Hi, we need a driverless dry sweeper for warehouses, factories and the paved yards between them. Customers can't find people for the night shift, and our dealers keep asking for a machine that does it alone. Plan on 1,000 a year. It's a middle-priced product: cost matters, but a machine that keeps going back to the dealer costs us more. Dealers also do the service, so a fitter has to change the wearing parts and the filter on the customer's floor, with hand tools and no hoist.

It must pass 850 mm gates, go under 750 mm conveyors, turn round in a 1,200 mm aisle and weigh no more than 115 kg empty. I want at least 650 mm swept per pass, right up to a wall, at 1 m/s or better, on 8 degree ramps with a full bin, for 3 hours on a charge. Litter is dust, grit, screws, shavings and the odd drinks can. The bin holds at least 40 litres and up to 25 kg, and one person empties it without carrying it. Its handle must stand a 300 N tug. Exhaust air is filtered to H13. Floors are dry, 0 to 40 °C. It mustn't drive off a loading dock, it stops when its front touches something, and a red stop button cuts all motion. Panel controls are the 22 mm type (22.3 mm hole).

The charging dock exists: two sprung contacts press at 308 and 340 mm above the floor, each on a landing 70 mm wide. We have a cleaning-machine maker's usual works: machining, sheet metal, welding, coating, final assembly and electrical test. Suppliers cover plastics of every kind, castings, extrusions, rubber, springs, brushes, motors, harnesses and boards.

**Design reasoning**

**An aisle, a ramp and three hours**

The aisle settles the layout. With a steered front wheel, a 388 mm wheelbase and 60 degrees of lock, the machine turns about a point 224 mm beside its rear axle, and a half turn needs about 1,420 mm. So I drive two wheels on one axle, let a castor follow at the nose, and turn about the middle of that axle. The furthest points are the front brushes: 523 mm to a brush's centre plus its 187 mm radius is 710 mm. The other side needs 375 mm, so a half turn takes 1,085 mm.

At the brief's limits the machine weighs 140 kg with a full bin. An 8 degree ramp asks 191 N, and rolling at 3% another 41 N. On 166 mm wheels that is 232 × 0.083 / 2 = 9.6 N m each. Hub motors rated at 12 N m, 25 peak, cover it without a gearbox or axle bearings of my own. At 138 rpm they give 1.2 m/s. They contain spring brakes, with hand releases reached from the bin's bay.

For energy I count fan 110 W, roller 70, side brushes 30, wheels 55 and electronics 65: 330 W. A 25.6 V, 40 Ah lithium iron phosphate battery holds 1,024 Wh. Its 11 kg stands over the castor, so that castor and drive wheels share the empty weight about evenly.

**Lifting a can without lifting the power bill**

Suction alone would need a mouth about 70 mm high for a can. At 750 mm wide and 20 m/s, the moving air alone carries 250 W, so a fan of 50% efficiency draws 500 W, more than the whole machine uses. Brushes do the lifting, and air only holds the dust.

Two side brushes, 376 mm apart, reach 750 mm across and bring litter to a 200 × 410 mm roller. They lean 3 degrees forward and 2 outward, so the bristles press from the front round to the wall. The body is narrower than the brushes, so they reach the wall first. Each brush hangs on a sprung arm that lets the bristles rise 34 mm.

The roller turns at 500 rpm and throws litter over itself into a bin behind. Its tips run at 5.2 m/s, enough for a 1.4 m throw; the bin's inlet is centred 291 mm up. A 200 W motor drives it through a 4:1 gearhead and a 20 to 30 tooth belt, for 3.4 N m rated and 7 peak. The belt pulls outside the bearing, so the driven stub shaft runs in a double-row bearing, and the idler side takes the same one. Both arms sit on one cross shaft. A self-locking actuator lifts them: about 9 kg hangs 120 mm from the shaft, which is some 90 N at the lift pin against 500 N available. A slot at that pin lets the lowered roller float, and drop screws let it down by up to 12 mm as the bristles wear.

The chamber's front wall stops 92 mm above the floor, and a slit rubber flap closes the rest. Skirts hang 3 mm off the floor. I estimate 300 m³/h through the H13 filter, still to be tested. The fan sits behind the filter, so litter never reaches it.

**A bin nobody carries**

A lift-out bin would mean carrying 30 kg from floor level. I make it a trolley with four small wheels. At home it hangs 33 mm higher, on two rollers and a latch bar. Released, it runs down 18 degree ramps, which take it away from its front and top seals together instead of dragging across the foam. The hanging points are near the top, so moulding shrinkage barely moves the seals.

The last few millimetres of pushing it home take 300 × tan 18° = 97 N, plus about 45 N for the seals and then friction. The tail has no ramp beyond the latch's short jaw, so the user holds it up like a barrow's: about 125 N, through 33 mm.

**Frame, covers and wiring**

The frame is S235 plate and sheet, laser-cut, bent, welded and coated. At this volume it needs no tooling, and slots and bolt patterns come free with the cut. With a full bin each drive wheel carries about 420 N, 56 mm outside the 5 mm side plate. That is 23.5 N m. If 150 mm of the plate's length shares it, less two 9 mm bolt holes, it gives 43 MPa, and about 130 MPa for a threefold bump; how widely it spreads is to be tested.

Shell and bin are large and hollow, so they are rotomoulded in HDPE with 5 mm walls; openings are routed afterwards. HDPE moves more with heat than the ABS covers. They differ by about 0.07 mm per metre and kelvin, so over 20 K a stud 213 mm from the hood's middle shifts 0.3 mm against the shell, and moulding shrinkage comes on top. The hood's studs therefore stand in slots with 1 mm of float each way. The covers carry bosses, pockets and snap features, which favours injection moulding. Shafts and bearing housings are turned. Motors, filter, brushes, castor, latch and sensors are bought.

The stop button feeds a two-channel relay, which drops two contactors in series. Wheels, brushes and fan lose power, the brakes close, and the computer stays awake. The electronics sit under the hood and the console, outside the dusty air. Cables pass through grommets, with loops at the moving arms. Each wired cover also needs a plug, which isn't in the model yet.

Assembly starts from the coated frame: castor, side arms, roller and lift, wheels, filter and fan, bumper, battery, nose, electronics and lidar. The shell then comes down complete with its deck and console. Hood, doors, side brushes with their hubs, and bin follow. To change the roller, the fitter rolls the bin out, removes the hatch behind the roller and draws back one bearing unit behind the right door. The roller leaves through an opening 444 mm wide and 204 high. The filter comes down through the same bay on two thumb screws.

**Against the brief**

Gate: met, 750 mm wide. Conveyor: met, 680 mm high. Aisle: met, 1,085 mm, which leaves 115 mm for steering error. Mass: met, 102 kg; the larger battery below makes it about 108, which leaves 7 for the other changes. Swept width: met, 750 mm. The last strip at the wall is to be tested: with the brush's lean, the bristles touch there only once they are pressed down by about 5 mm. Speed: met, 1.2 m/s.

Ramp: torque is met, 10.2 N m of 12 once the roller's drag of about 13 N (70 W at 5.2 m/s) is added; grip on dusty concrete and brake holding are to be tested. At the foot of an 8 degree ramp the bin's rear wheels clear the floor by only about 3 mm. Tyre wear can use that up, so they must move forward; each 10 mm gains 1.4.

Run time: 1,024 / 330 = 3.1 hours, but that is 3% to spare on estimated watts, so even with a new battery on level floors it isn't shown until the draw is measured. Ramps shorten it, and a battery worn to 80% gives 2.5, so over the battery's life it is missed. It needs 60 Ah: 60 × 25.6 × 0.8 / 330 = 3.7 hours when worn. That pack is half as big again, so the plates beside it must move apart; its fit between the side brushes' arms is to be checked.

Bin: missed by a level fill. It has about 45 litres gross, but a level fill reaches the inlet's lower edge at about 27. How far litter packs above that is to be tested; an inlet edge 30 mm higher and a tail about 80 mm longer, its floor rising to clear the ramp's foot, must add 13 litres. That leaves only about 50 mm in the aisle for steering error, which is to be tested. Emptying: missed in part. The bin rolls to the waste point, but its tail must be held up on the way out, and tipping it over a container's edge means lifting up to 30 kg. Ramps must carry the tail too, and a hand-cranked tipper at the waste point the bin.

Handle: 300 N gives at most 54 MPa at the tube's upper screw holes. The latch bar also holds the full bin's tail and its push down the ramps, about 430 N in all. In a 10 mm bar, 430 × 185 / 4 over 98 mm³ would be about 200 MPa, close under S235's 235. So the bar is 12 mm thick, which gives 170 mm³ and 117 MPa at most. The steel holds; the HDPE wall behind the handle is to be tested. With a full bin and the brakes on, such a tug just about lifts the castor; the bin's rear wheels catch it after 9 degrees. That stays open: the larger battery helps, but tipping has to be worked out again with the longer bin.

Litter: to be tested. Only 21 mm separates the roller from its roof, so a can must ride between two rows of bristles. The castor also runs in the swept path, and through the bristle tips when it swings round in reverse.

Filter: H13 as bought; the seals are to be tested.

Dock edge: missed in reverse, where no sensor watches the floor; ahead, to be tested. The floor sensor is only 158 mm ahead of the castor's swivel, too little at full speed, so the nose's downward depth camera must see the edge first. Floor sensors at the tail and both nose corners, aimed beyond the tested stopping distance, must cut the drives themselves. The model below has none of the changes that this list still asks for, and can't be released without them.

Touch: missed for a flat wall. The charging bars stand 8 mm ahead of the bumper, which suits the dock, but the bumper then feels only low obstacles. Walls are left to lidar, cameras and ultrasonics. The whole nose must float on switches, bars included; their force against the dock's springs has to be worked out.

Stop button: met for power and for driving; roller and fan have no brakes, and how long they run down is to be tested. 22.3 mm holes and charging heights: met. Charging landings: missed, as 1.5 mm chamfers leave only 67 mm of each 70 mm bar flat; the bars must be 73 mm long. Air at 0 to 40 °C: to be tested. Service with hand tools: met by layout for roller, filter and side brushes, time to be tested. For belt and skirts it has yet to be tried with the shell on. Drive wheels and castor need the machine raised, so it must get jacking points. If the side brushes' screws faced the floor, the nose would have to be lifted onto a block, about 300 N. So they go in from the top of the hub, and a 10 mm spanner reaches them from beside the brush, through the 21 mm between its disc and the floor plate. The loosened screws can stay in the hub. They reach 8 mm below it, and the arm lets the hub rise 13, so the brush slides out along the floor. Cost: not costed; the parts have to be priced at 1,000 a year before release. Reliability: not shown, and needs an endurance run.

design.py (build123d, millimetres) builds the pieces and their assembly, and ends with product, the parts list, where each made piece names the folder of its shop programs. Its other words: bodies: what moves as one, the first standing still; joins: how the copies of a body hold; joints: a tree, each at 0 in the pose drawn; stops: copies that meet at the end of a range; couples: gears, screws, belts and cables; followers: pushed along until they touch; rolls: how it runs on the floor; springs: their two ends; cables: drawn only; order: each copy with the way it comes from, and how far; show: about six seconds of the product at work; along: threaded on before the wire is fixed; carries: the load of its use; yearly: how many are made in a year; spec: the ratings, loads, sizes and flows of such a product; drives: what moves each axis. Part 1 of 5:

FILE: design.py
"""Autonomous industrial floor sweeper. Origin on the floor under the drive axle; nose toward -y, left flank toward +x."""

import functools
import math

from build123d import *


# ---- Body ----
ROTO_WALL, ROTO_EDGE_R, COVER_WALL, SEAM = 5, 8, 3, 2
FLANK_STATIONS = (-400, -280, -100, 100)
# Height, nose, front corner (x, y, r), half widths at the stations, rear corner (x, y, r), tail
BODY_ROWS = [
    (20, -556, (268, -488, 14), (288, 297, 299, 295), (270, 226, 75), 290),
    (140, -567, (251, -503, 14), (279, 292, 294, 290), (267, 240, 75), 303),
    (260, -580, (229, -519, 16), (264, 284, 288, 285), (264, 249, 70), 311),
    (380, -594, (206, -539, 28), (246, 273, 281, 279), (262, 251, 58), 313),
    (500, -593, (172, -568, 56), (222, 256, 270, 266), (245, 233, 38), 300),
    (630, -548, (134, -530, 66), (180, 217, 230, 226), (206, 207, 40), 276),
]
SILL_Z, CHIN_Z, BAY_Z = 36, 120, 388
BROW, HOOD_FOOT, RIDGE, TAIL_TOP = (-640, 498), (-520, 505), (-280, 582), (340, 530)
BAY_FOOT_Y, BAY_HEAD_Y = 106, 141
SEAM_LINE = [BROW, (*HOOD_FOOT, 150), (*RIDGE, 250), TAIL_TOP]
SHELL_PROFILE = [*SEAM_LINE, (340, BAY_Z), (BAY_HEAD_Y, BAY_Z, 18), (BAY_FOOT_Y, SILL_Z, 11), (-215, SILL_Z, 20), (-295, CHIN_Z, 20), (-640, CHIN_Z)]
CROWN_LINE = [(-640, 509), (-545, 519, 120), (-245, 609, 140), (-20, 620, 1400), (215, 591, 600), (340, 566)]
HAUNCH_X, HAUNCH_LEAN, HAUNCH_RISE = 307, 2.6, 24
HAUNCH_FACE = [(-358, -10), (-283, 321, 62), (150, 380.5, 12), (150, -10)]
HAUNCH_ROOT = [(-384, -40), (-295, 382, 88), (186, 455.5, 30), (186, -40)]
ARCH_R, FLARE_X, FLARE_RISE, FLARE_RUN = 90, 315, 24, 40
POD_AT, POD_LEAN, SCOOP_R = (268, 70, 458), 7, 10
POD_BASE = [(-104, 53, 4), (8, -54, 8), (100, -46, 10), (106, -30, 10), (34, 55, 10)]
SCOOP_FLOOR = [(-290, 55, 10), (-160, -68, 10), (104, -50, 12), (112, -29, 12), (36, 59, 12)]
SCOOP_RAMP = Pos(-55, 0) * Rot(0, 0, -43) * Rot(-7, 0, 0)  # ahead of the pod the scoop's floor runs out into the flank
TOP_OPENING = [(0, -558), (128, -550, 40), (204, -280, 200), (204, 90, 300), (186, 215, 40)]
FLOOR_OPENING = [(235, -497, 6), (251, -420, 200), (255, -350, 10), (274, -326, 10), (291, -150, 6), (291, 98, 6)]
BAY_OPENING, BAY_CUT = [(240, -18, 6), (240, 355, 20), (120, 382, 200)], 36
LOUVRE_Z, LOUVRE = (458, 484, 510), (120, 20)  # exhaust slots in the tail
DOOR_OPENING = [(-353, 20), (-136, 20), (-153, 324, 12), (-278, 308, 52)]
DOOR_EDGE = {1: [(-324, 124, 3), (-276, 124, 6), (-218, 34, 6), (-139, 34, 3)], -1: [(-324, 124, 3), (-240, 124, 20), (-185, 146, 20), (-145, 146, 3)]}
DOOR_CROWN = [(-155, 321.5, 10), (-276.5, 306, 50)]
DOOR_SCREWS = {1: [(-306, 140), (-157, 50)], -1: [(-306, 140), (-157, 160)]}
DOOR_SEAT_X, DOOR_RIM = 284, 9
DOOR_TONGUE = (-205, -175, 326)  # from, to, top

# ---- Hood, deck and console ----
HOOD_SPLIT_Y = -252
NOTCH = [(0, -336, 300), (81, -332, 24), (94, -229, 22)]
STRIP_ENDS, STRIP_W = ((185, -318), (155, -495)), 16
DISH_RIM, DISH_DEPTH, DISH_LOW, DISH_REAR = ((132, -560), (172, -318)), 9, -508, -325
HOOD_SCREWS = [(180, -455), (206, -345)]
DECK_SCREWS = [(222, -190), (214, 120)]
STUD_SLOT_W, STUD_FLOAT, DECK_HOLE_D = 5.5, 1, 6.5  # room for the shell to shrink and swell under hood and deck
CONSOLE_PLAN = [(0, -214, 900), (174, -208, 80), (178, 20, 900), (156, 228, 100), (0, 258, 400)]
CONSOLE_Z, TRAY_Z, CONSOLE_DRAFT, LID_T, LID_INSET = 630, 570, 6, 3, 14
CONSOLE_WELLS = [(132, -120), (122, 100)]
UPSTAND, DRAIN_AT, DRAIN_D, FINGER_SCOOP = 10, (60, 248), 10, (60, 36, 10)
SCREEN, SCREEN_Y = (226, 132), -98
STOP_AT, KEY_AT = (-88, 172), (90, 168)
REAR_TRAY_Y, CONSOLE_TRAY_DEPTH = 168, 8
LID_HINGE_X, LID_HINGE_Y, LID_HINGE_HALF, LID_OPEN = 38, 232, 20, 181.5  # folded back, the lid lies on the console's rim
LIDAR_AT, LIDAR_TILT, LIDAR_BASE = (0, -292, 631), 7, -32
PEDESTAL_TOP = [(0, -40, 200), (54, -36, 10), (63, 42, 8)]
PEDESTAL_HIP = [(0, -44, 200), (75, -40, 18), (87, 50, 14)]
PEDESTAL_SCREWS, GUARD_FEET, LIDAR_SCREWS = [(45, -22), (50, 12)], (39, 29), (24, 18)
LIDAR_SOCKET, ANTENNA_AT = (32.5, -5, -23), (-80, 46)

# ---- Nose ----
NOSE_PLAN = [(0, -606), (75, -602.5), (147, -586), (208, -556), (255, -514)]
NOSE_CREASE_Z, NOSE_TUCK, BUMPER_Z = 212, 8, (116, 147)
NOSE_BACK = [(239, 110), (176, 477, 62)]
NOSE_FRONT = [(222, 110), (158, 473, 54)]
NOSE_OPENING = [(243, 100), (170, 478, 58)]
NOSE_TRIM = [(-500, 100), (-549, 490)]
CHIN_ROOM = [(0, -585), (100, -579), (170, -557), (224, -519), (226, -480)]
WINDOW_Z, WINDOW, WINDOW_Y = 388, (150, 52), -594
BROW_POCKET, BROW_CAMERA_Z, BROW_Y = (75, 420, 460), 447, -586
BROW_CAMERA_DIP, BROW_CAMERA_L = 30, 18  # it sees the floor from 0.35 m ahead
EYE_X, EYE_Z, EYE_D, EYE_Y = 104, 387, 52, -585
BAR_Z, BAR, BAR_T, BAR_Y, BAR_STUD_X, BAR_THREAD = (308, 340), (70, 12), 12, -597, 20, 7.2
LOW_POCKET_Y, NOSE_SCREW = -566, (112, 177)
NOSE_SEAT_Y, NOSE_STUD, CLIFF_Y = -572, (114, 330), -546
# The bumper floats on two pins; its switches open after 1.5 mm, at about 30 N
BUMPER_PIN_X, BUMPER_STOP_X, BUMPER_SWITCH_X, BUMPER_PIN_Z, BUMPER_TRAVEL, BUMPER_SPRING = 70, 48, 26, 133, 8, (14, 1.2, 18, 23)  # spring: outside, wire, fitted, free

# ---- Hopper ----
HOPPER_Z, HOPPER_FRONT_Y, HOPPER_HALF, HOPPER_TAIL_Y, HOPPER_PROUD = (44, 376), -32, 210, 324, 3
INLET, INLET_Z = (380, 110), 291
OUTLET, OUTLET_Y = (366, 206), 93
HANDLE_X, HANDLE_D, HANDLE_Z, HANDLE_R, HANDLE_SCREW_Z = 105, 25, (250, 500), 55, (275, 345)
# It is a trolley. At home it hangs by two rollers on ramps and by its latch bar, all close to its top, so that its shrinkage doesn't reach the seals.
# Unlatched, it runs down the ramps, away from both seals, onto its four wheels
RAMP, RAIL, HOPPER_AXLE, HOPPER_AXLE_D, HOPPER_ROLLER = 18, (15, 147), (0, 358), 12, (24, 10.5)
TROLLEY_X, TROLLEY_Y, TROLLEY_R, TROLLEY_PROUD, CASSETTE, CASSETTE_SCREW_Y = 130, (30, 214), 25, 11, (24, 58), 38
LATCH_Z, LATCH_BAR_D, LATCH_TRAVEL, LATCH_SCREW = 408, 12, 12, (22, -6)

# ---- Wheels ----
WHEEL_R, TYRE_X, COVER_RISE, COVER_PCD = 83, (268, 314), 15, 108

# ---- Side brushes ----
# The bristles bend on the floor and mesh in the middle; they are drawn straight, just clear of both
BRUSH_X, BRUSH_Y, BRUSH_R, BRUSH_TOP, BRUSH_DISC_D, TUFTS = 188, -488, 187, 82, 168, 120
BRUSH_TILT, BRUSH_LEAN = 3, 2  # forward and outward: bent by 6 mm, the bristles sweep from the front round to the wall
# Arm, in the brush's own axes: it presses the bristles down with 11 N, and lets them rise 34 mm
SIDE_ARM_Z, SIDE_ARM_HALF, SIDE_PIVOT, SIDE_LIFT, SIDE_PCD = 116, 44, (118, 131), 6.5, 44
SIDE_STOP, SIDE_GUIDE, SIDE_SPRING = (27, 62), (27, 34), (16, 1.4, 34, 42)  # spring: outside, wire, fitted, free

# ---- Frame ----
PLATE, SHEET, THIN = 5, 3, 2
FRAME_X, FRAME_FRONT_Y, FRAME_TOP_Z, PLATE_FOOT_Z = 230, -360, 385, 45
FLANK_X, FLOOR_Z, ROOF_Z = FRAME_X + PLATE, CHIN_Z - PLATE, BAY_Z - PLATE
CHAMBER_Y, CHAMBER_FOOT_Z, CHAMBER_KNEE_Z, CHAMBER_SLOPE = (-291, -43), 92, 147, 41  # cans and bottles pass under its foot
HATCH, HATCH_SCREW_Z = (222, 204), 213  # half width and height of the roller's way out
CHEEK_X, CHEEK_FLANGE_X, TUBE, TUBE_VENT_X = 96, 126, 30, 160
GUIDE_Z, GUIDE_PLAY = 250, 3
CLINCH = {5: (6.4, 8.7, 2), 6: (8.7, 11, 4)}  # self-clinching nuts: hole, body, height
# The castor stands under the battery, and shares the weight about evenly with the drive wheels; swung round, it runs through the tips of the bristles
CASTER_Y, CASTER_R, CASTER_TRAIL, CASTER_HOLES, SHELF_Z, SHELF_T = -388, 50, 26, (70, 50), 130, 8
AXLE_D, AXLE_FLAT, CLAMP_T, CLAMP_PITCH, CLAMP_BOLTS = 20, 8, 22, 40, [(-26, 123), (26, 123), (0, 104)]

# ---- Roller ----
ROLLER_AT, ROLLER_R, ROLLER_HALF, ROLLER_PLAY, ROLLER_ROWS = (-160, 100), 99.8, 205, 0.5, 8
# The roller lifts or floats 32 mm. The drop screws let it down by up to 12: 1 to 3 for a stripe of 30 to 50, the rest as it wears
LIFT_PIVOT, LIFT_ANGLE, DROP_ANGLE, SHAFT_D, SHAFT_FLAT = (-330, 185), 10.5, 4, 20, 7.5
DROP_LUG, DROP_LUG_AT, DROP_SCREW_OUT = (22, 20), (-279, 140), 13
ARM_X, ARM_T, HOUSING_D, HOUSING_PCD = FLANK_X + 3.5, 6, 44, 55
MOTOR_AT, MOTOR_PCD, GEAR_RATIO = (-238, 270), 52, 4
PULLEY_TEETH, PULLEY_X, BELT_PITCH, BELT_W = (20, 30), FLANK_X + 18, 5, 15
GUARD_POSTS, GUARD_POST_L, GUARD_DEPTH = [(-184, 152), (-215, 219)], 30, 18
ROD_PIN, STROKE, ACTUATOR_X, ACTUATOR_FOOT, ACTUATOR_FOOT_Z = (-215, 163), 30, FLANK_X + 19, (46, 40), 105
SKIRT_GAP, SKIRT_T, SKIRT_BAR_T, SKIRT_SCREW_Z, CROSS_SKIRT_SCREWS, SIDE_SKIRT_SCREWS = 3, 3, 6, 54, (-180, -60, 60, 180), (-100, -40, 40, 100)
FLAP_T, FLAP_SCREW_Z, FLAP_FINGER = 1.5, 104, 30
DOOR_BRACKET_Y, DOOR_BRACKET_Z, DOOR_BRACKET_SCREWS = -102, 105, (-81, 25)

# ---- Filter and fan ----
FILTER, FILTER_T, FILTER_SCREW_X, MOUNT_T, MOUNTS = (376, 216), 50, 150, 8, (217, 85)
HOUSING_Z, HOUSING_H, PLENUM = BAY_Z + MOUNT_T, 75, 16
# About 300 cubic metres an hour pass the filter; in free air the fan moves about 900
FAN_X, FAN_D, FAN_PCD, SCROLL_H = -50, 190, 58, 77
SCROLL_PLAN = [(140, 135), (15, 135), (15, 103, 3), (-108, 103, 102), (-108, -110, 110), (140, -110, 135)]
MOUTH_X, MOUTH_Z = FAN_X + (SCROLL_PLAN[0][0] + SCROLL_PLAN[1][0]) / 2, 64  # the mouth's middle and height
DUCT_HALF, DUCT_DEPTH, DUCT_FRONT_Y, DUCT_SCREW = 64.5, 85, 214, (76, 532)
MOUTH_RIBS = range(29, 130, 12)  # keep fingers out of the fan
SCROLL_EARS = [(-112, -62), (-114, 56), (112, -92), (152, 80)]
SHAKER_X, SHAKER_HOLES = 152, (56, 40)

# ---- Battery and electronics ----
BATTERY, BATTERY_Y, BATTERY_HOLES = (186, 190, 230), -461, (140, 120)
BATTERY_Z = SHELF_Z + SHELF_T
BOX, BOX_Y, BOX_SCREWS, BOX_PORTS, BOX_PILLARS = (304, 150, 60), -443, (114, 50), (-75, 75), [(-5.5, -40), (-5.5, 40)]
BOARD, BOARD_X, BOARD_HOLES, COMPUTER_X, COMPUTER_HOLES, STANDOFF = (140, 110), 73, (130, 100), -75, (110, 116), 8
BOX_FAN, BOX_FAN_T, BOX_FAN_HOLES = 60, 15, (50, 50)
TRAY_Y, TRAY_TOP, TRAY_PLAY, TRAY_SCREW_X, TRAY_SCREW_Y, LEDGE_W = (-356, -50), FRAME_TOP_Z + PLATE, 3, 215, (-285, -90), 25
MAST_W, MAST_SCREW_X, MAST_SCREW_Y = 116, 40, (-226, -204)
CLIP_RISE, HUB_CLIPS, BRUSH_CLIP = 27.5, [(-30, 260), (0, 178)], (-345, 288)  # cable clips on the side plates
COMPUTER = (122, 100)
BATTERY_POLES, CHARGE_POLES = (55, 190), (45, 170)  # apart from the middle, above the base
# The middle of each plug on the controller board
PLUGS = {"Supply": (-50, 46), "Motor supply": (-33, 46), "Left brush": (-11, 46), "Right brush": (8, 46), "Shaker": (27, 46), "Lift": (47, 46), "CAN": (60, -15), "Stop": (60, -30),
         **{name: (x, -48) for name, x in (("Bumper", -53), ("Sonar1", -38), ("Sonar2", -24), ("Cliff", -10), ("Hopper", 4), ("Lights", 19), ("Reset", 35), ("Fan", 53))}}
# Units on the power tray: places, size, distance of the two screws, columns and rows of terminals
TRAY_UNITS = {"Wheel drive": ([(125, -115)], (134, 97, 32), 146, (3, 2)), "Roller drive": ([(135, -245)], (104, 76, 33), 116, (2, 2)),
              "Contactor": ([(-170, -110), (-170, -190), (-96, -180)], (46, 46, 58), 60, (2, 2)), "Fuse holder": ([(-140, -300)], (60, 26, 30), 74, (3, 1)),
              "Bus bar": ([(-50, -110)], (90, 44, 26), 104, (5, 2)), "Converter": ([(10, -290)], (74, 60, 26), 86, (2, 2)), "Safety relay": ([(-140, -252)], (90, 45, 36), 102, (3, 2))}


# ---------------------------------------------------------------- Sketch and feature helpers

X, Y, Z = Vector(1, 0, 0), Vector(0, 1, 0), Vector(0, 0, 1)
SIDES = (1, -1)
CUT, KEEP = Mode.SUBTRACT, Mode.INTERSECT
UP = (Align.CENTER, Align.CENTER, Align.MIN)


def sin(a):
    return math.sin(math.radians(a))


def cos(a):
    return math.cos(math.radians(a))


def tan(a):
    return math.tan(math.radians(a))


def on_line(a, b, u):
    """The second coordinate of the line through a and b, where the first is u."""
    return a[1] + (b[1] - a[1]) * (u - a[0]) / (b[0] - a[0])


def both(half):
    """A symmetric list of corners from those at x >= 0."""
    return [*half, *((-p[0], *p[1:]) for p in reversed(half) if p[0])]


def box2(w, h, r=0, at=(0, 0)):
    return [(at[0] + i * w / 2, at[1] + j * h / 2, r) for i, j in ((1, -1), (1, 1), (-1, 1), (-1, -1))]


def span(u0, u1, v0, v1, r=0):
    return box2(u1 - u0, v1 - v0, r, ((u0 + u1) / 2, (v0 + v1) / 2))


def ring(d, count, start=0):
    return [(d / 2 * cos(start + 360 * k / count), d / 2 * sin(start + 360 * k / count)) for k in range(count)]


def outline(corners, inset=0):
    """A face from corners (u, v) or (u, v, radius), drawn in by inset."""
    points = [Vector(c[0], c[1]) for c in corners]
    sense = math.copysign(1, sum(a.cross(b).Z for a, b in zip(points, points[1:] + points[:1])))
    stops = []
    for k, corner in enumerate(corners):
        come, go = (points[k] - points[k - 1]).normalized(), (points[(k + 1) % len(points)] - points[k]).normalized()
        turn = math.atan2(come.cross(go).Z, come.dot(go))
        point = points[k] + Z.cross(come + go) * (sense * inset / (1 + come.dot(go)))
        r = corner[2] - inset * math.copysign(1, turn * sense) if len(corner) > 2 and corner[2] else 0
        if r < 0.01 or abs(turn) < 1e-6:
            stops.append([point])
        else:
            reach = r * math.tan(abs(turn) / 2)
            stops.append([point - come * reach, point + (go - come).normalized() * (math.hypot(r, reach) - r), point + go * reach])
    edges = []
    for stop, following in zip(stops, stops[1:] + stops[:1]):
        if len(stop) == 3:
            edges.append(Edge.make_three_point_arc(*stop))
        if (following[0] - stop[-1]).length > 1e-6:
            edges.append(Edge.make_line(stop[-1], following[0]))
    return Face(Wire(edges))


def slot(a, b, w):
    """Corners of a round-ended slot between the centres a and b."""
    a, b = Vector(*a), Vector(*b)
    along = (b - a).normalized() * (w / 2)
    across = Z.cross(along)
    return [(p.X, p.Y, w / 2) for p in (a - along - across, b + along - across, b + along + across, a - along + across)]


def obround(w, h, at=(0, 0)):
    return box2(w, h, min(w, h) / 2, at)


def strip(line, t):
    """Corners of a bent sheet's section about its middle line; the inside radius is one thickness."""
    points, left, right = [Vector(*p) for p in line], [], []
    for k, p in enumerate(points):
        come = (p - points[k - 1] if k else points[1] - p).normalized()
        go = (points[k + 1] - p).normalized() if k + 1 < len(points) else come
        side, turn = Z.cross(come + go) * (t / 2 / (1 + come.dot(go))), come.cross(go).Z
        radii = (0, 0) if abs(turn) < 1e-9 else (t, 2 * t) if turn > 0 else (2 * t, t)
        left.append(((p + side).X, (p + side).Y, radii[0]))
        right.append(((p - side).X, (p - side).Y, radii[1]))
    return left + right[::-1]


PLAN, SIDE, FRONT = Plane.XY, Plane.YZ, Plane.XZ  # sketch axes (x, y), (y, z), (x, z)


def level(plane, at):
    """The plane moved to a coordinate; on FRONT that coordinate is y."""
    return plane.offset(-at if plane is FRONT else at)


def pad(plane, corners, start, end, mode=Mode.ADD, inset=0):
    """Extrudes an outline between two levels."""
    way = level(plane, end).origin - level(plane, start).origin
    extrude(level(plane, start) * outline(corners, inset), amount=way.length, dir=way.normalized(), mode=mode)


def taper(plane, *sections, mode=Mode.ADD):
    """A ruled loft through sections (level, corners, inset)."""
    loft([level(plane, at) * outline(corners, inset) for at, corners, inset in sections], ruled=True, mode=mode)


def at(point, axis=Z, x=None):
    """A place whose z axis points along axis."""
    axis = Vector(axis).normalized()
    return Location(Plane(point, x_dir=x or (Y if abs(axis.X) > 0.9 else X - axis * axis.X), z_dir=axis))


def rods(places, d, start, end, mode=Mode.ADD, d_end=None):
    """A cylinder, or a cone that ends at d_end, along the z axis of each place."""
    low, high = (d, d_end) if start < end else (d_end, d)
    with Locations(*[(p if isinstance(p, Location) else Pos(*p)) * Pos(0, 0, min(start, end)) for p in places]):
        if d_end is None:
            Cylinder(d / 2, abs(end - start), align=UP, mode=mode)
        else:
            Cone(low / 2, high / 2, abs(end - start), align=UP, mode=mode)


def holes(places, d, start=-20, end=20):
    rods(places, d, start, end, CUT)


PITCH = {3: 0.5, 4: 0.7, 5: 0.8, 6: 1, 8: 1.25, 12: 1}  # M12 is the sensors' fine thread


def blind(places, d, depth):
    """Blind tapped holes, drilled three pitches deeper than their thread."""
    holes(places, d, -depth, 0)
    holes(places, d - PITCH[d], -depth - 3 * PITCH[d], 0)


def hexagon(across):
    return ring(across / cos(30), 6)


def round_hull(circles):
    """Corners of the tight outline round circles (u, v, r) that are listed anticlockwise."""
    corners = []
    for k, (u, v, r) in enumerate(circles):
        normals = []
        for a, b in ((circles[k - 1], circles[k]), (circles[k], circles[(k + 1) % len(circles)])):
            heading = math.atan2(b[1] - a[1], b[0] - a[0])
            normals.append(heading - math.acos((a[2] - b[2]) / math.hypot(b[0] - a[0], b[1] - a[1])))
        wrap = (normals[1] - normals[0]) % math.tau
        corners += [(u + r / math.cos(wrap / 4) * math.cos(normals[0] + wrap * f), v + r / math.cos(wrap / 4) * math.sin(normals[0] + wrap * f), r) for f in (0.25, 0.75)]
    return corners


def swung(point, pivot, angle):
    """A point (y, z) turned about the pivot."""
    u, v = point[0] - pivot[0], point[1] - pivot[1]
    return pivot[0] + u * cos(angle) - v * sin(angle), pivot[1] + u * sin(angle) + v * cos(angle)


def turned(profile, mode=Mode.ADD):
    """Revolves corners (diameter, z) about z."""
    revolve(FRONT * outline([(p[0] / 2, *p[1:]) for p in profile]), Axis.Z, mode=mode)


def bosses(places, d, height, pilot, deep):
    """Drafted screw bosses that end on their places and grow against z, each with a cored pilot hole."""
    rods(places, d, 0, -height, d_end=d + 2 * height * tan(0.6))
    rods(places, pilot, 0, -deep, CUT, pilot - 2 * deep * tan(0.55))


def sharp_edges(shape, angle=50):
    faces = shape.faces()
    normals = lambda edge: [f.normal_at(edge @ 0.5) for f in faces if edge in f.edges()]
    return [e for e in shape.edges() if len(n := normals(e)) == 2 and n[0].get_angle(n[1]) > angle]


def mirrored(shape):
    return shape.mirror(Plane.YZ)


HERE = [(0, 0, 0)]


# ---------------------------------------------------------------- Body surfaces

HOOD_SLOPE = math.degrees(math.atan2(RIDGE[1] - HOOD_FOOT[1], RIDGE[0] - HOOD_FOOT[0]))
DECK_SLOPE = math.degrees(math.atan2(TAIL_TOP[1] - RIDGE[1], TAIL_TOP[0] - RIDGE[0]))
CROWN_SLOPE = math.degrees(math.atan2(CROWN_LINE[2][1] - CROWN_LINE[1][1], CROWN_LINE[2][0] - CROWN_LINE[1][0]))
HOOD = Pos(0, *RIDGE) * Rot(HOOD_SLOPE, 0, 0)  # z = 0 is the shell's flange under the hood
DECK = Pos(0, *RIDGE) * Rot(DECK_SLOPE, 0, 0)
LIDAR = Pos(*LIDAR_AT) * Rot(LIDAR_TILT, 0, 0)
HAUNCH = Plane((HAUNCH_X, 0, 0), x_dir=Y, z_dir=(cos(HAUNCH_LEAN), 0, sin(HAUNCH_LEAN)))
POD = Plane(POD_AT, x_dir=Y, z_dir=(cos(POD_LEAN), 0, sin(POD_LEAN)))
BAY = Plane((0, BAY_FOOT_Y, SILL_Z), x_dir=-X, z_dir=(0, cos(BAY_CUT), -sin(BAY_CUT)))  # the hopper bay is routed from behind and below


def on_hood(x, y):
    """A place on the hood's top face."""
    return Pos(x, y, on_line(CROWN_LINE[1], CROWN_LINE[2], y)) * Rot(CROWN_SLOPE, 0, 0)


def strip_place(side):
    (x0, y0), (x1, y1) = STRIP_ENDS
    a, b = on_hood(side * x0, y0), on_hood(side * x1, y1)
    return at((a.position + b.position) / 2, Plane(a).z_dir, b.position - a.position)


STRIP_L = round((on_hood(*STRIP_ENDS[0]).position - on_hood(*STRIP_ENDS[1]).position).length) + STRIP_W
HOOD_BOSSES = [Pos(s * x, (y - RIDGE[0]) / cos(HOOD_SLOPE), 0) * Rot(180, 0, 0) for x, y in HOOD_SCREWS for s in SIDES]
DECK_BOSSES = [Pos(s * x, (y - RIDGE[0]) / cos(DECK_SLOPE), 0) * Rot(180, 0, 0) for x, y in DECK_SCREWS for s in SIDES]
POD_SCREWS, POD_CAMERA_AT, POD_CAMERA_TURN = [(-24, 29), (70, -32)], (12, 1), -49


@functools.cache
def body_plan(row):
    """Points along the five curves of one side of a row: nose, corner, flank, corner, tail."""
    z, nose, (fx, fy, fr), widths, (rx, ry, rr), tail = row
    with BuildSketch() as plan:
        with BuildLine():
            TangentArc((0, nose), (fx, fy), tangent=(1, 0))
            Spline((fx, fy), *zip(widths, FLANK_STATIONS), (rx, ry))
            TangentArc((0, tail), (rx, ry), tangent=(1, 0))
            Line((0, tail), (0, nose))
        make_face()
        for corner, r in (((fx, fy), fr), ((rx, ry), rr)):
            fillet(plan.vertices().sort_by_distance(corner)[0], r)
    curves = [e for e in plan.edges().sort_by(lambda e: (e @ 0.5).Y) if (e @ 0.5).X > 1]
    runs = [[e @ (k / n) + Z * z for k in range(n + 1)] for e, n in zip(curves, (4, 4, 12, 4, 4))]
    return [run if run[0].Y < run[-1].Y else run[::-1] for run in runs], [[(e % (k / n)) * (1 if (e @ 0).Y < (e @ 1).Y else -1) for k in range(n + 1)][:: 1 if (e @ 0).Y < (e @ 1).Y else -1] for e, n in zip(curves, (4, 4, 12, 4, 4))]


@functools.cache
def hull(wall=0):
    """The body's smooth form, lofted through its rows and drawn in by wall."""
    plans, wires = [body_plan(row) for row in BODY_ROWS], []
    for k, (runs, tangents) in enumerate(plans):
        near = min(max(k, 1), len(plans) - 2)
        curves = []
        for i, (run, ways) in enumerate(zip(runs, tangents)):
            points = []
            for j, (point, way) in enumerate(zip(run, ways)):
                below, middle, above = (plans[n][0][i][j] for n in (near - 1, near, near + 1))
                rise = (above - below) / 2 + (above + below - middle * 2) * (k - near)
                inward = Z.cross(way)
                points.append(point + inward * (wall * math.hypot(1, rise.dot(inward) / rise.Z)))
            length = sum((b - a).length for a, b in zip(points, points[1:]))
            curves.append((points, [ways[0] * length, ways[-1] * length]))
        flip = lambda v: Vector(-v.X, v.Y, v.Z)
        curves += [([flip(p) for p in points[::-1]], [-flip(w) for w in ends[::-1]]) for points, ends in curves[::-1]]
        wires.append(Wire([Edge.make_spline(points, ends, parameters=[n / (len(points) - 1) for n in range(len(points))], scale=False) for points, ends in curves]))
    return Solid.make_loft(wires)


@functools.cache
def shell_body(wall=0):
    """The shell as its mould gives it, or with wall the room inside it."""
    with BuildPart() as flank:
        taper(HAUNCH, (-wall, HAUNCH_FACE, 0.4 * wall), (-HAUNCH_RISE - wall, HAUNCH_ROOT, 0.4 * wall))
        arch = slot((0, -60), (0, WHEEL_R), 2 * ARCH_R + 6)
        taper(SIDE, (FLARE_X - wall, arch, 0.3 * wall), (FLARE_X - FLARE_RISE - wall, arch, 0.3 * wall - FLARE_RUN))
        pad(SIDE, SHELL_PROFILE, -340, 340, KEEP, wall)
        root = flank.faces().sort_by(lambda face: face.normal_at().X)[0]
        fillet([e for e in sharp_edges(flank.part, 40) if e not in root.edges()], ROTO_EDGE_R - wall)
    with BuildPart() as scoop:
        taper(POD, (-wall, SCOOP_FLOOR, -0.35 * wall), (20 - wall, SCOOP_FLOOR, -0.35 * wall - 26))
        fillet(scoop.faces().sort_by(Axis(POD.origin, POD.z_dir))[0].edges(), SCOOP_R + wall)
        split(bisect_by=Plane(POD.location * SCOOP_RAMP).offset(-wall))
    with BuildPart() as body:
        add(hull(wall))
        pad(SIDE, SHELL_PROFILE, -340, 340, KEEP, wall)
        fillet([e for e in sharp_edges(body.part, 30) if (e @ 0.5).Z < BAY_Z + 10], ROTO_EDGE_R - wall)
        if wall:
            add(under_seam(), mode=KEEP)
        add([flank.part, mirrored(flank.part)])
        add([scoop.part, mirrored(scoop.part)], mode=CUT)
    return body.part


def under_seam():
    """The seam's edge is sharp outside; the melt gathers behind it."""
    with BuildPart() as room:
        add(hull(COVER_WALL))
        pad(SIDE, SHELL_PROFILE, -340, 340, KEEP, COVER_WALL)
        chamfer([e for e in sharp_edges(room.part, 30) if (e @ 0.5).Z > BAY_Z + 10], 2 * COVER_WALL)
    return room.part


def shell_openings():
    """What is routed out of the shell: name, plane, corners, and the levels that the cut lies between."""
    cuts = [("top", PLAN, both(TOP_OPENING), 480, 600), ("floor", PLAN, both(FLOOR_OPENING), 132, 20), ("nose", FRONT, both(NOSE_OPENING), -492, -620)]
    cuts += [("bay", BAY, both(BAY_OPENING), -200, 40)]
    cuts += [("tail", FRONT, obround(*LOUVRE, (MOUTH_X, z)), 270, 330) for z in LOUVRE_Z]
    camera = [(POD_AT[1] + POD_CAMERA_AT[0] + k * 10 * cos(POD_CAMERA_TURN), POD_AT[2] + POD_CAMERA_AT[1] + k * 10 * sin(POD_CAMERA_TURN)) for k in SIDES]
    for s, name in zip(SIDES, ("left", "right")):
        cuts += [(name, SIDE, DOOR_OPENING, s * 268, s * 330), (name, SIDE, slot((0, -80), (0, WHEEL_R), 2 * ARCH_R), s * 284, s * 330), (name, SIDE, slot(*camera, 18), s * 250, s * 300)]
    # The slots for the hood's studs point at their common middle, and so keep the hood centred
    studs = [p.position for p in HOOD_BOSSES]
    for stud in studs:
        along = (stud - sum(studs, Vector()) / len(studs)).normalized() * STUD_FLOAT
        cuts += [("stud", Plane(HOOD), slot(stud - along, stud + along, STUD_SLOT_W), -ROTO_WALL - 1, 1)]
    return cuts


SHELL_SEATS = [Pos(s * x, y, z) * Rot(180, 0, 0) for x, y, z in ((266, -368, CHIN_Z), (252, 186, BAY_Z), (110, 284, BAY_Z)) for s in SIDES]
DUCT_SEATS = [DECK * Pos(MOUTH_X + s * DUCT_SCREW[0], DUCT_SCREW[1]) for s in SIDES]


def pod_place(side):
    return at((side * POD_AT[0], *POD_AT[1:]), (side * cos(POD_LEAN), 0, sin(POD_LEAN)), Y * side)


def shell_holes():
    """The shell's drilled holes: place on the outer face, diameter."""
    return [*((DECK * p * Rot(180, 0, 0), DECK_HOLE_D) for p in DECK_BOSSES),
            *((pod_place(s) * Pos(s * u, v), 4) for s in SIDES for u, v in POD_SCREWS), *((p, 5.5) for p in DUCT_SEATS), *((p, 7) for p in SHELL_SEATS)]


def make_shell():
    with BuildPart() as shell:
        add(shell_body())
        add(shell_body(ROTO_WALL), mode=CUT)
        for _, plane, corners, start, end in shell_openings():
            pad(plane, corners, start, end, CUT)
        for d in sorted({size for _, size in shell_holes()}):
            holes([p for p, size in shell_holes() if size == d], d, -ROTO_WALL - 1, 1)
    return shell.part


@functools.cache
def hopper_body(wall=0):
    """The hopper: the body's rear corners, and a bin that reaches forward between the wheels."""
    low, high = HOPPER_Z
    foot, head = (BAY_FOOT_Y + 4, SILL_Z), (BAY_HEAD_Y + 4, BAY_Z)
    with BuildPart() as wheel_room:
        lean = (head[0] - foot[0]) / (head[1] - foot[1])
        plan = [(HOPPER_HALF, -200), (HOPPER_HALF, foot[0] - lean * foot[1], 12), (360, foot[0] - lean * foot[1]), (360, -200)]
        extrude(outline(plan, -wall), amount=420, dir=Vector(0, lean, 1).normalized())
    with BuildPart() as body:
        add(hull(wall - HOPPER_PROUD))
        seat = span(-HANDLE_X - 25, HANDLE_X + 25, HANDLE_Z[0] - 10, 420, 20)  # carries the handle
        taper(FRONT, (HOPPER_TAIL_Y - wall, seat, 0.36 * wall), (HOPPER_TAIL_Y - 50 - wall, seat, 0.36 * wall - 60))
        pad(SIDE, [(HOPPER_FRONT_Y, low, 12), (268, low, 24), (350, 105), (350, high), (HOPPER_FRONT_Y, high, 8)], -340, 340, KEEP, wall)
        add([wheel_room.part, mirrored(wheel_room.part)], mode=CUT)
        # The top's rear edge stays square at the seam
        fillet([e for e in sharp_edges(body.part) if (e @ 0.5).Z < high - 10 or (e @ 0.5).Y < head[0] + wall + 2], ROTO_EDGE_R - wall)
    return body.part


CASSETTES = [Pos(s * TROLLEY_X, y, HOPPER_Z[0]) for y in TROLLEY_Y for s in SIDES]


def hopper_openings():
    cuts = [("floor", PLAN, box2(CASSETTE[0] + 1, CASSETTE[1] + 1, 5.5, tuple(p.position)[:2]), HOPPER_Z[0] + 8, 20) for p in CASSETTES]
    return [*cuts, ("top", PLAN, box2(*OUTLET, 20, (0, OUTLET_Y)), HOPPER_Z[1] - 8, 400), ("inlet", FRONT, box2(*INLET, 20, (0, INLET_Z)), HOPPER_FRONT_Y + 8, -60)]


HANDLE_SEATS = [at((s * HANDLE_X, HOPPER_TAIL_Y, z), Y) for s in SIDES for z in HANDLE_SCREW_Z]
CASSETTE_SEATS = [p * Pos(0, k * CASSETTE_SCREW_Y) * Rot(180, 0, 0) for p in CASSETTES for k in SIDES]
HOPPER_SWITCH_AT = (-60, 243)
TARGET_SEAT = Pos(*HOPPER_SWITCH_AT, HOPPER_Z[1])


def hopper_holes():
    """The hopper's drilled holes: place on the outer face, diameter."""
    return [*((p, 7) for p in HANDLE_SEATS + CASSETTE_SEATS), (TARGET_SEAT, 6.6), *((at((s * HOPPER_HALF, *HOPPER_AXLE), X * s), HOPPER_AXLE_D - 0.1) for s in SIDES)]


def make_hopper():
    with BuildPart() as hopper:
        add(hopper_body())
        add(hopper_body(ROTO_WALL), mode=CUT)
        for _, plane, corners, start, end in hopper_openings():
            pad(plane, corners, start, end, CUT)
        for d in sorted({size for _, size in hopper_holes()}):
            holes([p for p, size in hopper_holes() if size == d], d, -ROTO_WALL - 1, 1)
    return hopper.part


# ---------------------------------------------------------------- Hood, deck and console

def under(line):
    """Corners of all that lies under a side line."""
    return [*line, (line[-1][0], 300), (line[0][0], 300)]


@functools.cache
def crown(wall=0):
    """What stands on the shell: the hull under the crown line."""
    with BuildPart() as body:
        add(hull(wall))
        pad(SIDE, under(CROWN_LINE), -340, 340, KEEP, wall)
        if not wall:
            fillet([e for f in body.faces().filter_by(GeomType.BSPLINE) for e in f.edges() if min(v.Z for v in e.vertices()) > 505], 4)
    return body.part


@functools.cache
def hood_body(wall=0):
    with BuildPart() as dish:
        plan = both([(on_line(DISH_RIM[0][::-1], DISH_RIM[1][::-1], y), y) for y in (-620, -280)])
        rim = Plane(on_hood(0, 0))
        local = [(x, y / cos(CROWN_SLOPE)) for x, y in plan]
        taper(rim, (-20 - wall, local, 30 - 0.3 * wall), (20 - wall, local, -30 - 0.3 * wall))
        top = lambda y: on_line(CROWN_LINE[1], CROWN_LINE[2], y)
        pad(SIDE, [(-610, 522), (DISH_LOW, top(DISH_LOW) - DISH_DEPTH - 3, 90), (DISH_REAR + 30, top(DISH_REAR + 30) + 1.5), (DISH_REAR + 30, 640), (-610, 640)], -250, 250, KEEP, -wall)
    with BuildPart() as body:
        add(crown(wall))
        add(dish.part, mode=CUT)
    return body.part


def make_hood():
    with BuildPart() as skin:
        add(hood_body())
        add(hood_body(COVER_WALL), mode=CUT)
        pad(SIDE, under(SEAM_LINE), -340, 340, CUT, -SEAM)
        pad(SIDE, span(HOOD_SPLIT_Y - SEAM / 2, 400, 300, 700), -340, 340, CUT)
        for s in SIDES:
            pad(Plane(strip_place(s)), obround(STRIP_L + 0.4, STRIP_W + 0.4), -5, 2, CUT)
    with BuildPart() as hood:
        add(HOOD.inverse() * skin.part)
        notch = [((HOOD.inverse() * on_hood(x, y)).position, r) for x, y, r in both(NOTCH)]
        taper(PLAN, (10, [(p.X, p.Y, r) for p, r in notch], 0.5), (50, [(p.X, p.Y, r) for p, r in notch], -1.5), mode=CUT)
        for place in HOOD_BOSSES:
            height = (Plane(on_hood(0, 0)).to_local_coords((HOOD * place).position)).Z
            bosses([place], 10, -height - 1.5, 6, -height - 3)
    return hood.part


@functools.cache
def deck_body(wall=0):
    with BuildPart() as body:
        add(crown(wall))
        taper(PLAN, (TRAY_Z - wall, both(CONSOLE_PLAN), -7.5 - wall), (640, both(CONSOLE_PLAN), -14.5 - wall), mode=CUT)
    return body.part


WELLS = [(s * x, y) for x, y in CONSOLE_WELLS for s in SIDES]


def under_deck():
    """All below the seam, but for the console's tray, which hangs into the shell."""
    with BuildPart() as below:
        pad(SIDE, under(SEAM_LINE), -400, 400, inset=-SEAM)
        taper(PLAN, (TRAY_Z - 10, both(CONSOLE_PLAN), -15), (600, both(CONSOLE_PLAN), -20), mode=CUT)
    return below.part


@functools.cache
def deck_moulding():
    with BuildPart() as skin:
        add(deck_body())
        add(deck_body(COVER_WALL), mode=CUT)
        add(under_deck(), mode=CUT)
        pad(SIDE, span(-700, HOOD_SPLIT_Y + SEAM / 2, 300, 700), -340, 340, CUT)
        # Blanked seats for the optional work lamp (left) and beacon (right)
        top = Plane(Pos(0, -170, on_line(CROWN_LINE[2], CROWN_LINE[3], -170)) * Rot(2.8, 0, 0))
        taper(top, (-1.4, box2(30, 24, 3, (208, -18)), 1), (1, box2(30, 24, 3, (208, -18)), 0), mode=CUT)
        for x, y, d in ((202, 22, 13), (219, 36, 13), (-210, 14, 32), (-216, -18, 11), (-199, -22, 11), (-200, -46, 13)):
            rods([Location(top) * Pos(x, y)], d, -1.2, 1, CUT, d + 1)
    local = lambda corners, z: [((p := (DECK.inverse() * Pos(c[0], c[1], z)).position).X, p.Y, *c[2:]) for c in corners]
    window = local(both([(108, -190, 20), (100, 125, 10), (124, 150, 10), (108, 215, 30)]), TRAY_Z)
    # An upstand keeps spills from the window; they drain onto the shell's flange, and off its tail
    with BuildPart() as upstand:
        taper(PLAN, (-30, window, -3.8), (60, window, -2.6))
        pad(Plane(DECK.inverse()), box2(600, 900), TRAY_Z - 1, TRAY_Z + UPSTAND, KEEP)
    with BuildPart() as deck:
        add([DECK.inverse() * skin.part, upstand.part])
        taper(PLAN, (15, local(both(NOTCH), 608), 0), (45, local(both(NOTCH), 608), -1), mode=CUT)
        taper(PLAN, (-30, window, 1), (60, window, -1), mode=CUT)
        for place in DECK_BOSSES:
            start = DECK * place
            height = min((p - start.position).length for p, _ in crown().find_intersection_points(Axis(start.position, -Plane(start).z_dir)) if p.Z > start.position.Z)
            bosses([place], 10, height - 1.5, 6, height - 3.2)
    return deck.part


CONSOLE_SEATS = [DECK.inverse() * Pos(x, y, TRAY_Z) for x, y in WELLS]
DRAINS = [DECK.inverse() * Pos(s * DRAIN_AT[0], DRAIN_AT[1], TRAY_Z) for s in SIDES]


def make_deck():
    with BuildPart() as deck:
        add(deck_moulding())
        holes(CONSOLE_SEATS, 5.5, -6, 3)
        holes(DRAINS, DRAIN_D, -6, 3)
    return deck.part


def make_seam_seal():
    """Stuck on the deck's front edge, and squeezed by the hood"""
    with BuildPart() as seal:
        pad(PLAN, span(-62, 62, -SEAM - 1, 0), -COVER_WALL - 0.5, -0.5)
    return seal.part


LID_Z = CONSOLE_Z - LID_T


@functools.cache
def console_body(wall=0):
    """The console with its rebate for the lid, the scoop for a finger under it, its two trays and its four screw wells."""
    plan, flare = both(CONSOLE_PLAN), (CONSOLE_Z - TRAY_Z + 5) * tan(CONSOLE_DRAFT)
    with BuildPart() as body:
        taper(PLAN, (TRAY_Z - 5, plan, wall - flare), (CONSOLE_Z - 3 - wall / 2, plan, wall - 0.3), (CONSOLE_Z - wall, plan, wall + 3 - wall / 2))
        taper(PLAN, (LID_Z - wall, plan, LID_INSET - 1.5 - wall), (CONSOLE_Z + 1, plan, LID_INSET - 1.8 - wall), mode=CUT)
        for tray in (obround(104, 56, (0, 46)), box2(88, 76, 26, (0, REAR_TRAY_Y))):
            taper(PLAN, (LID_Z - CONSOLE_TRAY_DEPTH - wall, tray, 2 - wall), (LID_Z + 1, tray, -wall), mode=CUT)
        scoop = box2(*FINGER_SCOOP[:2], 10, (0, CONSOLE_PLAN[0][1] + 11))
        taper(PLAN, (LID_Z - FINGER_SCOOP[2] - wall, scoop, 3 - wall), (CONSOLE_Z + 1, scoop, -wall), mode=CUT)
        for s in SIDES:
            seat = box2(2 * LID_HINGE_HALF + 2, 22, 2, (s * LID_HINGE_X, LID_HINGE_Y - 6))
            taper(PLAN, (LID_Z - 6 - wall, seat, -wall), (CONSOLE_Z + 1, seat, -wall - 0.4), mode=CUT)
        rods(WELLS, 11 + 1.6 * wall, TRAY_Z + 3 - 2 * wall, CONSOLE_Z, CUT, 14 + 1.6 * wall)
    return body.part


HINGE_HOLES = [(k * 15, -11) for k in SIDES]
HINGE_SCREWS = [Pos(s * LID_HINGE_X + u, LID_HINGE_Y + v, LID_Z - 4.5) for s in SIDES for u, v in HINGE_HOLES]
CHARGE_SOCKET = Pos(0, REAR_TRAY_Y, LID_Z - CONSOLE_TRAY_DEPTH)


def make_console():
    with BuildPart() as console:
        add(console_body())
        add(console_body(COVER_WALL), mode=CUT)
        pad(PLAN, box2(500, 700), TRAY_Z - 10, TRAY_Z, CUT)
        pad(PLAN, box2(SCREEN[0] + 0.6, SCREEN[1] + 0.6, 2, (0, SCREEN_Y)), LID_Z - 5, CONSOLE_Z, CUT)
        holes([(*STOP_AT, LID_Z), (*KEY_AT, LID_Z), CHARGE_SOCKET], 22.3, -5, 1)  # IEC 60947-5-1 panel hole
        holes([(x, y, TRAY_Z) for x, y in WELLS], 4.5, -1, 4)
        holes(HINGE_SCREWS, 3.4, -6, 0)
    return console.part


def make_screen_lid():
    with BuildPart() as lid:
        pad(PLAN, both(CONSOLE_PLAN), 0, LID_T, inset=LID_INSET)
        pad(PLAN, span(-200, 200, LID_HINGE_Y - 4, 300), -1, 5, CUT)
        holes([STOP_AT], 48)
        holes([KEY_AT], 36)
    return lid.part


def make_diffuser():
    with BuildPart() as diffuser:
        taper(PLAN, (-COVER_WALL, obround(STRIP_L, STRIP_W), 0), (0, obround(STRIP_L, STRIP_W), 0.15))
        taper(PLAN, (-COVER_WALL, obround(STRIP_L + 12, STRIP_W + 3), 0), (-COVER_WALL - 1.5, obround(STRIP_L + 12, STRIP_W + 3), 0.1))
    return diffuser.part


@functools.cache
def pedestal_body(wall=0):
    top, hip = both(PEDESTAL_TOP), both(PEDESTAL_HIP)
    with BuildPart() as body:
        taper(PLAN, (-44 - wall, hip, 1.05 * wall - 0.5), (-30 - 0.35 * wall, hip, 1.05 * wall), (-2 - 0.7 * wall, top, 0.8 * wall - 1.4), (-wall, top, 0.7 * wall + 1))
    return body.part


PEDESTAL_BOSSES = [Pos(s * x, y, LIDAR_BASE) * Rot(180, 0, 0) for x, y in PEDESTAL_SCREWS for s in SIDES]
GUARD_SEATS = [Pos(s * GUARD_FEET[0], GUARD_FEET[1], 0) * Rot(180, 0, 0) for s in SIDES]


def make_pedestal():
    with BuildPart() as hollow:
        add(pedestal_body(2.5))
        # A rib on each side of the guard's screws
        for x in (s * (GUARD_FEET[0] + k * 4.5) for s in SIDES for k in SIDES):
            taper(PLAN, (-14.5, box2(1.3, 120, at=(x, 0)), 0), (0, box2(1.7, 120, at=(x, 0)), 0), mode=CUT)
    with BuildPart() as pedestal:
        add(pedestal_body())
        # Four ribs along each sloping side
        for k in range(4):
            z, part = -7 - 5.5 * k, (5 + 5.5 * k) / 28
            (ax, ay), (bx, by) = [(t[0] + 1.4 + (h[0] - t[0] - 1.4) * part, y) for t, h, y in zip(PEDESTAL_TOP[1:], PEDESTAL_HIP[1:], (-20, 33))]
            ax, bx = ax + 0.19 * 12, bx - 0.14 * 12
            for s in SIDES:
                rib = [(s * (ax - 1), ay), (s * (ax + 1.8), ay), (s * (bx + 1.8), by), (s * (bx - 1), by)]
                taper(PLAN, (z - 2.8, rib, 0), (z, rib, 0.2))
        add(hollow.part, mode=CUT)
        bosses(PEDESTAL_BOSSES, 7, -LIDAR_BASE - 2, 2.8, -LIDAR_BASE - 3)
        holes(HERE, 60, -5, 1)
        holes(GUARD_SEATS, 3.2, -1, 4)
    return pedestal.part

GUARD_LINE = [(-GUARD_FEET[0] - 1.5, -3), (-14, 44.5), (14, 44.5), (GUARD_FEET[0] + 1.5, -3)]


def make_lidar_guard():
    with BuildPart() as guard:
        pad(FRONT, strip(GUARD_LINE, 3), -40, 45)
        plan = both([(12, -30, 5), (12, 11, 2), (44, 22), (44, 39), (12, 21, 2)])
        taper(PLAN, (0, plan, 0), (50, plan, 1), mode=KEEP)
        bosses(GUARD_SEATS, 6.5, 10, 2.3, 8)
    return guard.part


# ---------------------------------------------------------------- Nose

def nose_bow():
    return Edge.make_spline([Vector(*p) for p in both(NOSE_PLAN)[len(NOSE_PLAN):] + NOSE_PLAN])


def nose_form(wall):
    """The bowed front, tucked in under its crease, within the drafted outline."""
    bow = nose_bow()
    points = [bow @ (k / 12) + Z.cross(bow % (k / 12)) * wall for k in range(13)]
    with BuildPart() as form:
        for z, tuck in ((100, NOSE_TUCK), (NOSE_CREASE_Z, 0), (490, 0)):
            with BuildSketch(Plane((0, tuck, z))):
                with BuildLine():
                    Spline(*points)
                    Polyline(points[-1], (points[-1].X, -490), (points[0].X, -490), points[0])
                make_face()
        loft(ruled=True)
        taper(FRONT, (-495, both(NOSE_BACK), wall), (-612, both(NOSE_FRONT), wall), mode=KEEP)
    return form.part


@functools.cache
def panel_body(wall=0):
    half, low, high = BROW_POCKET
    with BuildPart() as body:
        add(nose_form(wall))
        pad(SIDE, [(-620, 90), (-620, BUMPER_Z[1] + 2.5 + wall), (-480, BUMPER_Z[1] + 0.5 + wall), (-480, 90)], -300, 300, CUT)
        pockets = [(WINDOW_Y, box2(WINDOW[0] - 6, WINDOW[1] - 6, 4, (0, WINDOW_Z)), box2(WINDOW[0] + 3, WINDOW[1] + 2, 6, (0, WINDOW_Z))),
                   (BROW_Y, span(-half + 20, half - 20, BROW_CAMERA_Z - 11, high - 2, 5), span(-half - 5, half + 5, low - 3, high + 1, 5)),
                   (LOW_POCKET_Y, [(-122, 159, 2), (122, 159, 2), (126, 195, 2), (-126, 195, 2)], [(-164, 155, 2), (164, 155, 2), (180, 204, 2), (-180, 204, 2)])]
        pockets += [(BAR_Y, obround(BAR[0] + 6, BAR[1] + 6, (0, z)), obround(BAR[0] + 8, BAR[1] + 8, (0, z))) for z in BAR_Z]
        for y, floor, mouth in pockets:
            taper(FRONT, (y + wall, floor, -0.8 * wall), (-608, mouth, -1.1 * wall), mode=CUT)
        rods([at((s * EYE_X, EYE_Y, EYE_Z), -Y) for s in SIDES], 30 + 0.9 * wall, -wall, 24, CUT, EYE_D + 16 + 2.6 * wall)
    return body.part


def behind_nose():
    return [*NOSE_TRIM, (-400, NOSE_TRIM[1][1]), (-400, NOSE_TRIM[0][1])]


def nose_y(x):
    """The y of the nose's face above its crease."""
    return nose_bow().find_intersection_points(Axis((x, 0, 0), Y))[0].Y


PANEL_BOSSES = [at((s * NOSE_STUD[0], NOSE_SEAT_Y, NOSE_STUD[1]), Y) for s in SIDES]
NOSE_SEATS = [at((s * NOSE_SCREW[0], LOW_POCKET_Y, NOSE_SCREW[1]), -Y) for s in SIDES]
CAMERA_SEAT_Y = -563
CAMERA_BOSSES = [at((s * x, CAMERA_SEAT_Y, z), Y) for x, z in ((62, 352), (92, 440)) for s in SIDES]
BAR_STUDS = [at((s * BAR_STUD_X, BAR_Y + COVER_WALL, z), Y) for z in BAR_Z for s in SIDES]
BAR_BUSH_D = 7  # a brass bush through the wall takes the clamping force of each terminal


def make_front_panel():
    with BuildPart() as panel:
        add(panel_body())
        add(panel_body(COVER_WALL), mode=CUT)
        pad(SIDE, behind_nose(), -300, 300, CUT)
        pad(PLAN, both(CHIN_ROOM), 140, BUMPER_Z[1] + 6.5, CUT)
        for places, d, pilot in ((PANEL_BOSSES, 10, 6), (CAMERA_BOSSES, 8, 3.4)):
            for place in places:
                height = place.position.Y - nose_y(place.position.X) - 1.5
                bosses([place], d, height, pilot, height - 2.5)
        pad(FRONT, box2(WINDOW[0] - 18, WINDOW[1] - 18, 3, (0, WINDOW_Z)), WINDOW_Y - 1, WINDOW_Y + 4, CUT)
        pad(FRONT, obround(100.6, 18.6, (0, BROW_CAMERA_Z)), BROW_Y - 1, BROW_Y + 4, CUT)
        holes([at((s * EYE_X, EYE_Y, EYE_Z), Y) for s in SIDES], 18.4, -1, 4)
        holes(BAR_STUDS, BAR_BUSH_D + 0.2, -4, 1)
        holes(NOSE_SEATS, 5.5, -4, 1)
    return panel.part


@functools.cache
def bumper_body(wall=0):
    low, high = BUMPER_Z
    with BuildPart() as body:
        add(nose_form(wall))
        pad(SIDE, [(-620, low + 1.5 + wall), (-480, low - 0.5 + wall), (-480, high + 0.2 - wall), (-620, high - 1.8 - wall)], -300, 300, KEEP)
    return body.part


def behind_bumper(x, y):
    """A place on each side at the height of the bumper's pins, looking rearward."""
    return [at((s * x, y, BUMPER_PIN_Z), Y) for s in SIDES]


BUMPER_PINS, BUMPER_PIN_D = behind_bumper(BUMPER_PIN_X, NOSE_SEAT_Y + PLATE), 10
BUMPER_SEAT_Y = NOSE_SEAT_Y - BUMPER_SPRING[2]  # the springs and the switches' plungers bear here


def make_bumper():
    inside = lambda x: nose_y(x) + 7
    with BuildPart() as bumper:
        add(bumper_body())
        add(bumper_body(COVER_WALL), mode=CUT)
        pad(SIDE, behind_nose(), -300, 300, CUT)
        pad(PLAN, both(CHIN_ROOM), 100, 160, CUT)
        # Ribs: a cross that seats each spring, and the stops
        ribs = [(BUMPER_PIN_X, 15, 1.6, BUMPER_SEAT_Y), (BUMPER_PIN_X, 1.6, 15, BUMPER_SEAT_Y), (BUMPER_STOP_X, 1.8, 14, NOSE_SEAT_Y - BUMPER_TRAVEL)]
        for x, w, h, end in ribs:
            for s in SIDES:
                rib = box2(w, h, at=(s * x, BUMPER_PIN_Z))
                taper(FRONT, (inside(x), rib, -0.2), (end, rib, 0))
        rods(behind_bumper(BUMPER_SWITCH_X, BUMPER_SEAT_Y), 4, 0, inside(BUMPER_SWITCH_X) - BUMPER_SEAT_Y, d_end=4.3)
        height = NOSE_SEAT_Y + PLATE - inside(BUMPER_PIN_X)
        bosses(BUMPER_PINS, BUMPER_PIN_D, height, 6, height - 2.5)
    return bumper.part


def make_bumper_spring():
    d, wire, fitted, _ = BUMPER_SPRING
    return make_sleeve(d - 2 * wire, d, fitted)


def make_bumper_switch():
    """z = 0 lies on the floor plate's tab, and z looks forward"""
    with BuildPart() as switch:
        turned([(0, -14), (12, -14), (12, 7), (5.1, 7), (5.1, 5), (7.1, 5), (7.1, 3 - BUMPER_TRAVEL), (0, 3 - BUMPER_TRAVEL)])
    return switch.part


def make_bumper_plunger():
    tip = NOSE_SEAT_Y - BUMPER_SEAT_Y
    with BuildPart() as plunger:
        turned([(0, 3), (7, 3), (7, 5), (5, 5), (5, tip, 1), (0, tip)])
    return plunger.part


def make_window():
    with BuildPart() as window:
        pad(PLAN, box2(WINDOW[0] - 8, WINDOW[1] - 8, 3), 0, 2)
    return window.part


def make_charging_bar():
    with BuildPart() as bar:
        pad(PLAN, obround(*BAR), 0, BAR_T)
        chamfer(bar.edges().group_by(Axis.Z)[-1], 1.5)
        blind([Pos(s * BAR_STUD_X, 0) * Rot(180, 0, 0) for s in SIDES], 4, BAR_THREAD)
    return bar.part


# ---------------------------------------------------------------- Flanks

POD_RISE = 17
POD_CAMERA = Pos(*POD_CAMERA_AT, POD_RISE) * Rot(0, 0, POD_CAMERA_TURN)


@functools.cache
def pod_body(wall=0):
    foot = [(-72, 50, 6), (14, -48, 10), (94, -42, 10), (30, 52, 8)]
    face = [(-44, 36, 8), (24, -40, 12), (66, -34, 10), (2, 42, 8)]
    with BuildPart() as body:
        taper(PLAN, (3 - wall, foot, 0.4 * wall), (POD_RISE - wall, face, 0.4 * wall))
        if not wall:
            taper(PLAN, (0, POD_BASE, 0), (3, POD_BASE, 0.6))
    return body.part


def make_left_pod():
    with BuildPart() as pod:
        add(pod_body())
        add(pod_body(COVER_WALL), mode=CUT)
        pad(Plane(POD_CAMERA), obround(62.6, 22.6), -4, 1, CUT)
        for (u, v), height in zip(POD_SCREWS, (14.5, 13)):
            bosses([Pos(u, v) * Rot(180, 0, 0)], 7, height, 2.8, height - 2)
    return pod.part


def make_right_pod():
    with BuildPart() as pod:
        add(mirrored(make_left_pod()))
    return pod.part


def door_screws(side):
    return [at((DOOR_SEAT_X + 3, y, z), X) for y, z in DOOR_SCREWS[side]]


def door_body(side, wall=0):
    """A door, drawn as on the left flank."""
    with BuildPart() as body:
        taper(SIDE, (275, DOOR_EDGE[side] + DOOR_CROWN, wall - 0.3), (315, DOOR_EDGE[side] + DOOR_CROWN, wall + 0.5))
        pad(HAUNCH, box2(1000, 1000), -wall, 40, CUT)
    return body.part


def door(side):
    with BuildPart() as part:
        add(door_body(side))
        add(door_body(side, 2.5), mode=CUT)
        pad(HAUNCH, box2(1000, 1000), -DOOR_RIM, -60, CUT)
        # A tongue hooks behind the shell
        start, end, top = DOOR_TONGUE
        pad(HAUNCH, [*((u, on_line(DOOR_CROWN[1], DOOR_CROWN[0], u) - 1) for u in (start, end)), (end, top), (start, top)], -DOOR_RIM, -DOOR_RIM + 2.5)
        for place in door_screws(side):
            height = HAUNCH_X - place.position.Z * tan(HAUNCH_LEAN) - DOOR_SEAT_X - 3
            rods([place], 13, -3, height - 1, d_end=14)
            rods([place], 8.4, 0, height + 1, CUT, 9.2)
            holes([place], 4.5, -4, 1)
    return part.part


def make_left_door():
    return door(1)


def make_right_door():
    with BuildPart() as part:
        add(mirrored(door(-1)))
    return part.part


COVER_HOLES = ring(COVER_PCD, 5, 76)


def wheel_cover_body(wall=0):
    with BuildPart() as body:
        turned([(0, -wall), (141 - 2 * wall, -wall), (140 - 2 * wall, 4 - 0.7 * wall, 3), (84 - 0.4 * wall, COVER_RISE - wall, 4), (0, COVER_RISE - wall)])
    return body.part


def make_wheel_cover():
    with BuildPart() as hollow:
        add(wheel_cover_body(2.5))
        rods(COVER_HOLES, 12, 0, COVER_RISE, CUT, 12.6)
    with BuildPart() as cover:
        add(wheel_cover_body())
        add(hollow.part, mode=CUT)
        pad(PLAN, box2(150, 150), -5, 0, CUT)
        rods(COVER_HOLES, 8.2, 3, 14, CUT, 8.6)
        holes(COVER_HOLES, 4.5)
    return cover.part


# ---------------------------------------------------------------- Frame

def grid(size, centre=(0, 0)):
    return [p[:2] for p in box2(*size, at=centre)]


def across(points, x, side):
    """Places at (y, z) on the face at x of one side, looking outward."""
    return [at((side * x, y, z), X * side) for y, z in points]


CHAMBER_MIDDLE = sum(CHAMBER_Y) / 2
SIDE_SKIRT_HOLES = [(CHAMBER_MIDDLE + y, SKIRT_SCREW_Z) for y in SIDE_SKIRT_SCREWS]
DOOR_BRACKET_HOLES = [(DOOR_BRACKET_SCREWS[0], DOOR_BRACKET_Z + k * DOOR_BRACKET_SCREWS[1]) for k in SIDES]
TRAY_HOLES = [(s * TRAY_SCREW_X, y) for s in SIDES for y in TRAY_SCREW_Y]
ACTUATOR_HOLES = grid(ACTUATOR_FOOT, (ROD_PIN[0], ROD_PIN[1] + ACTUATOR_FOOT_Z))
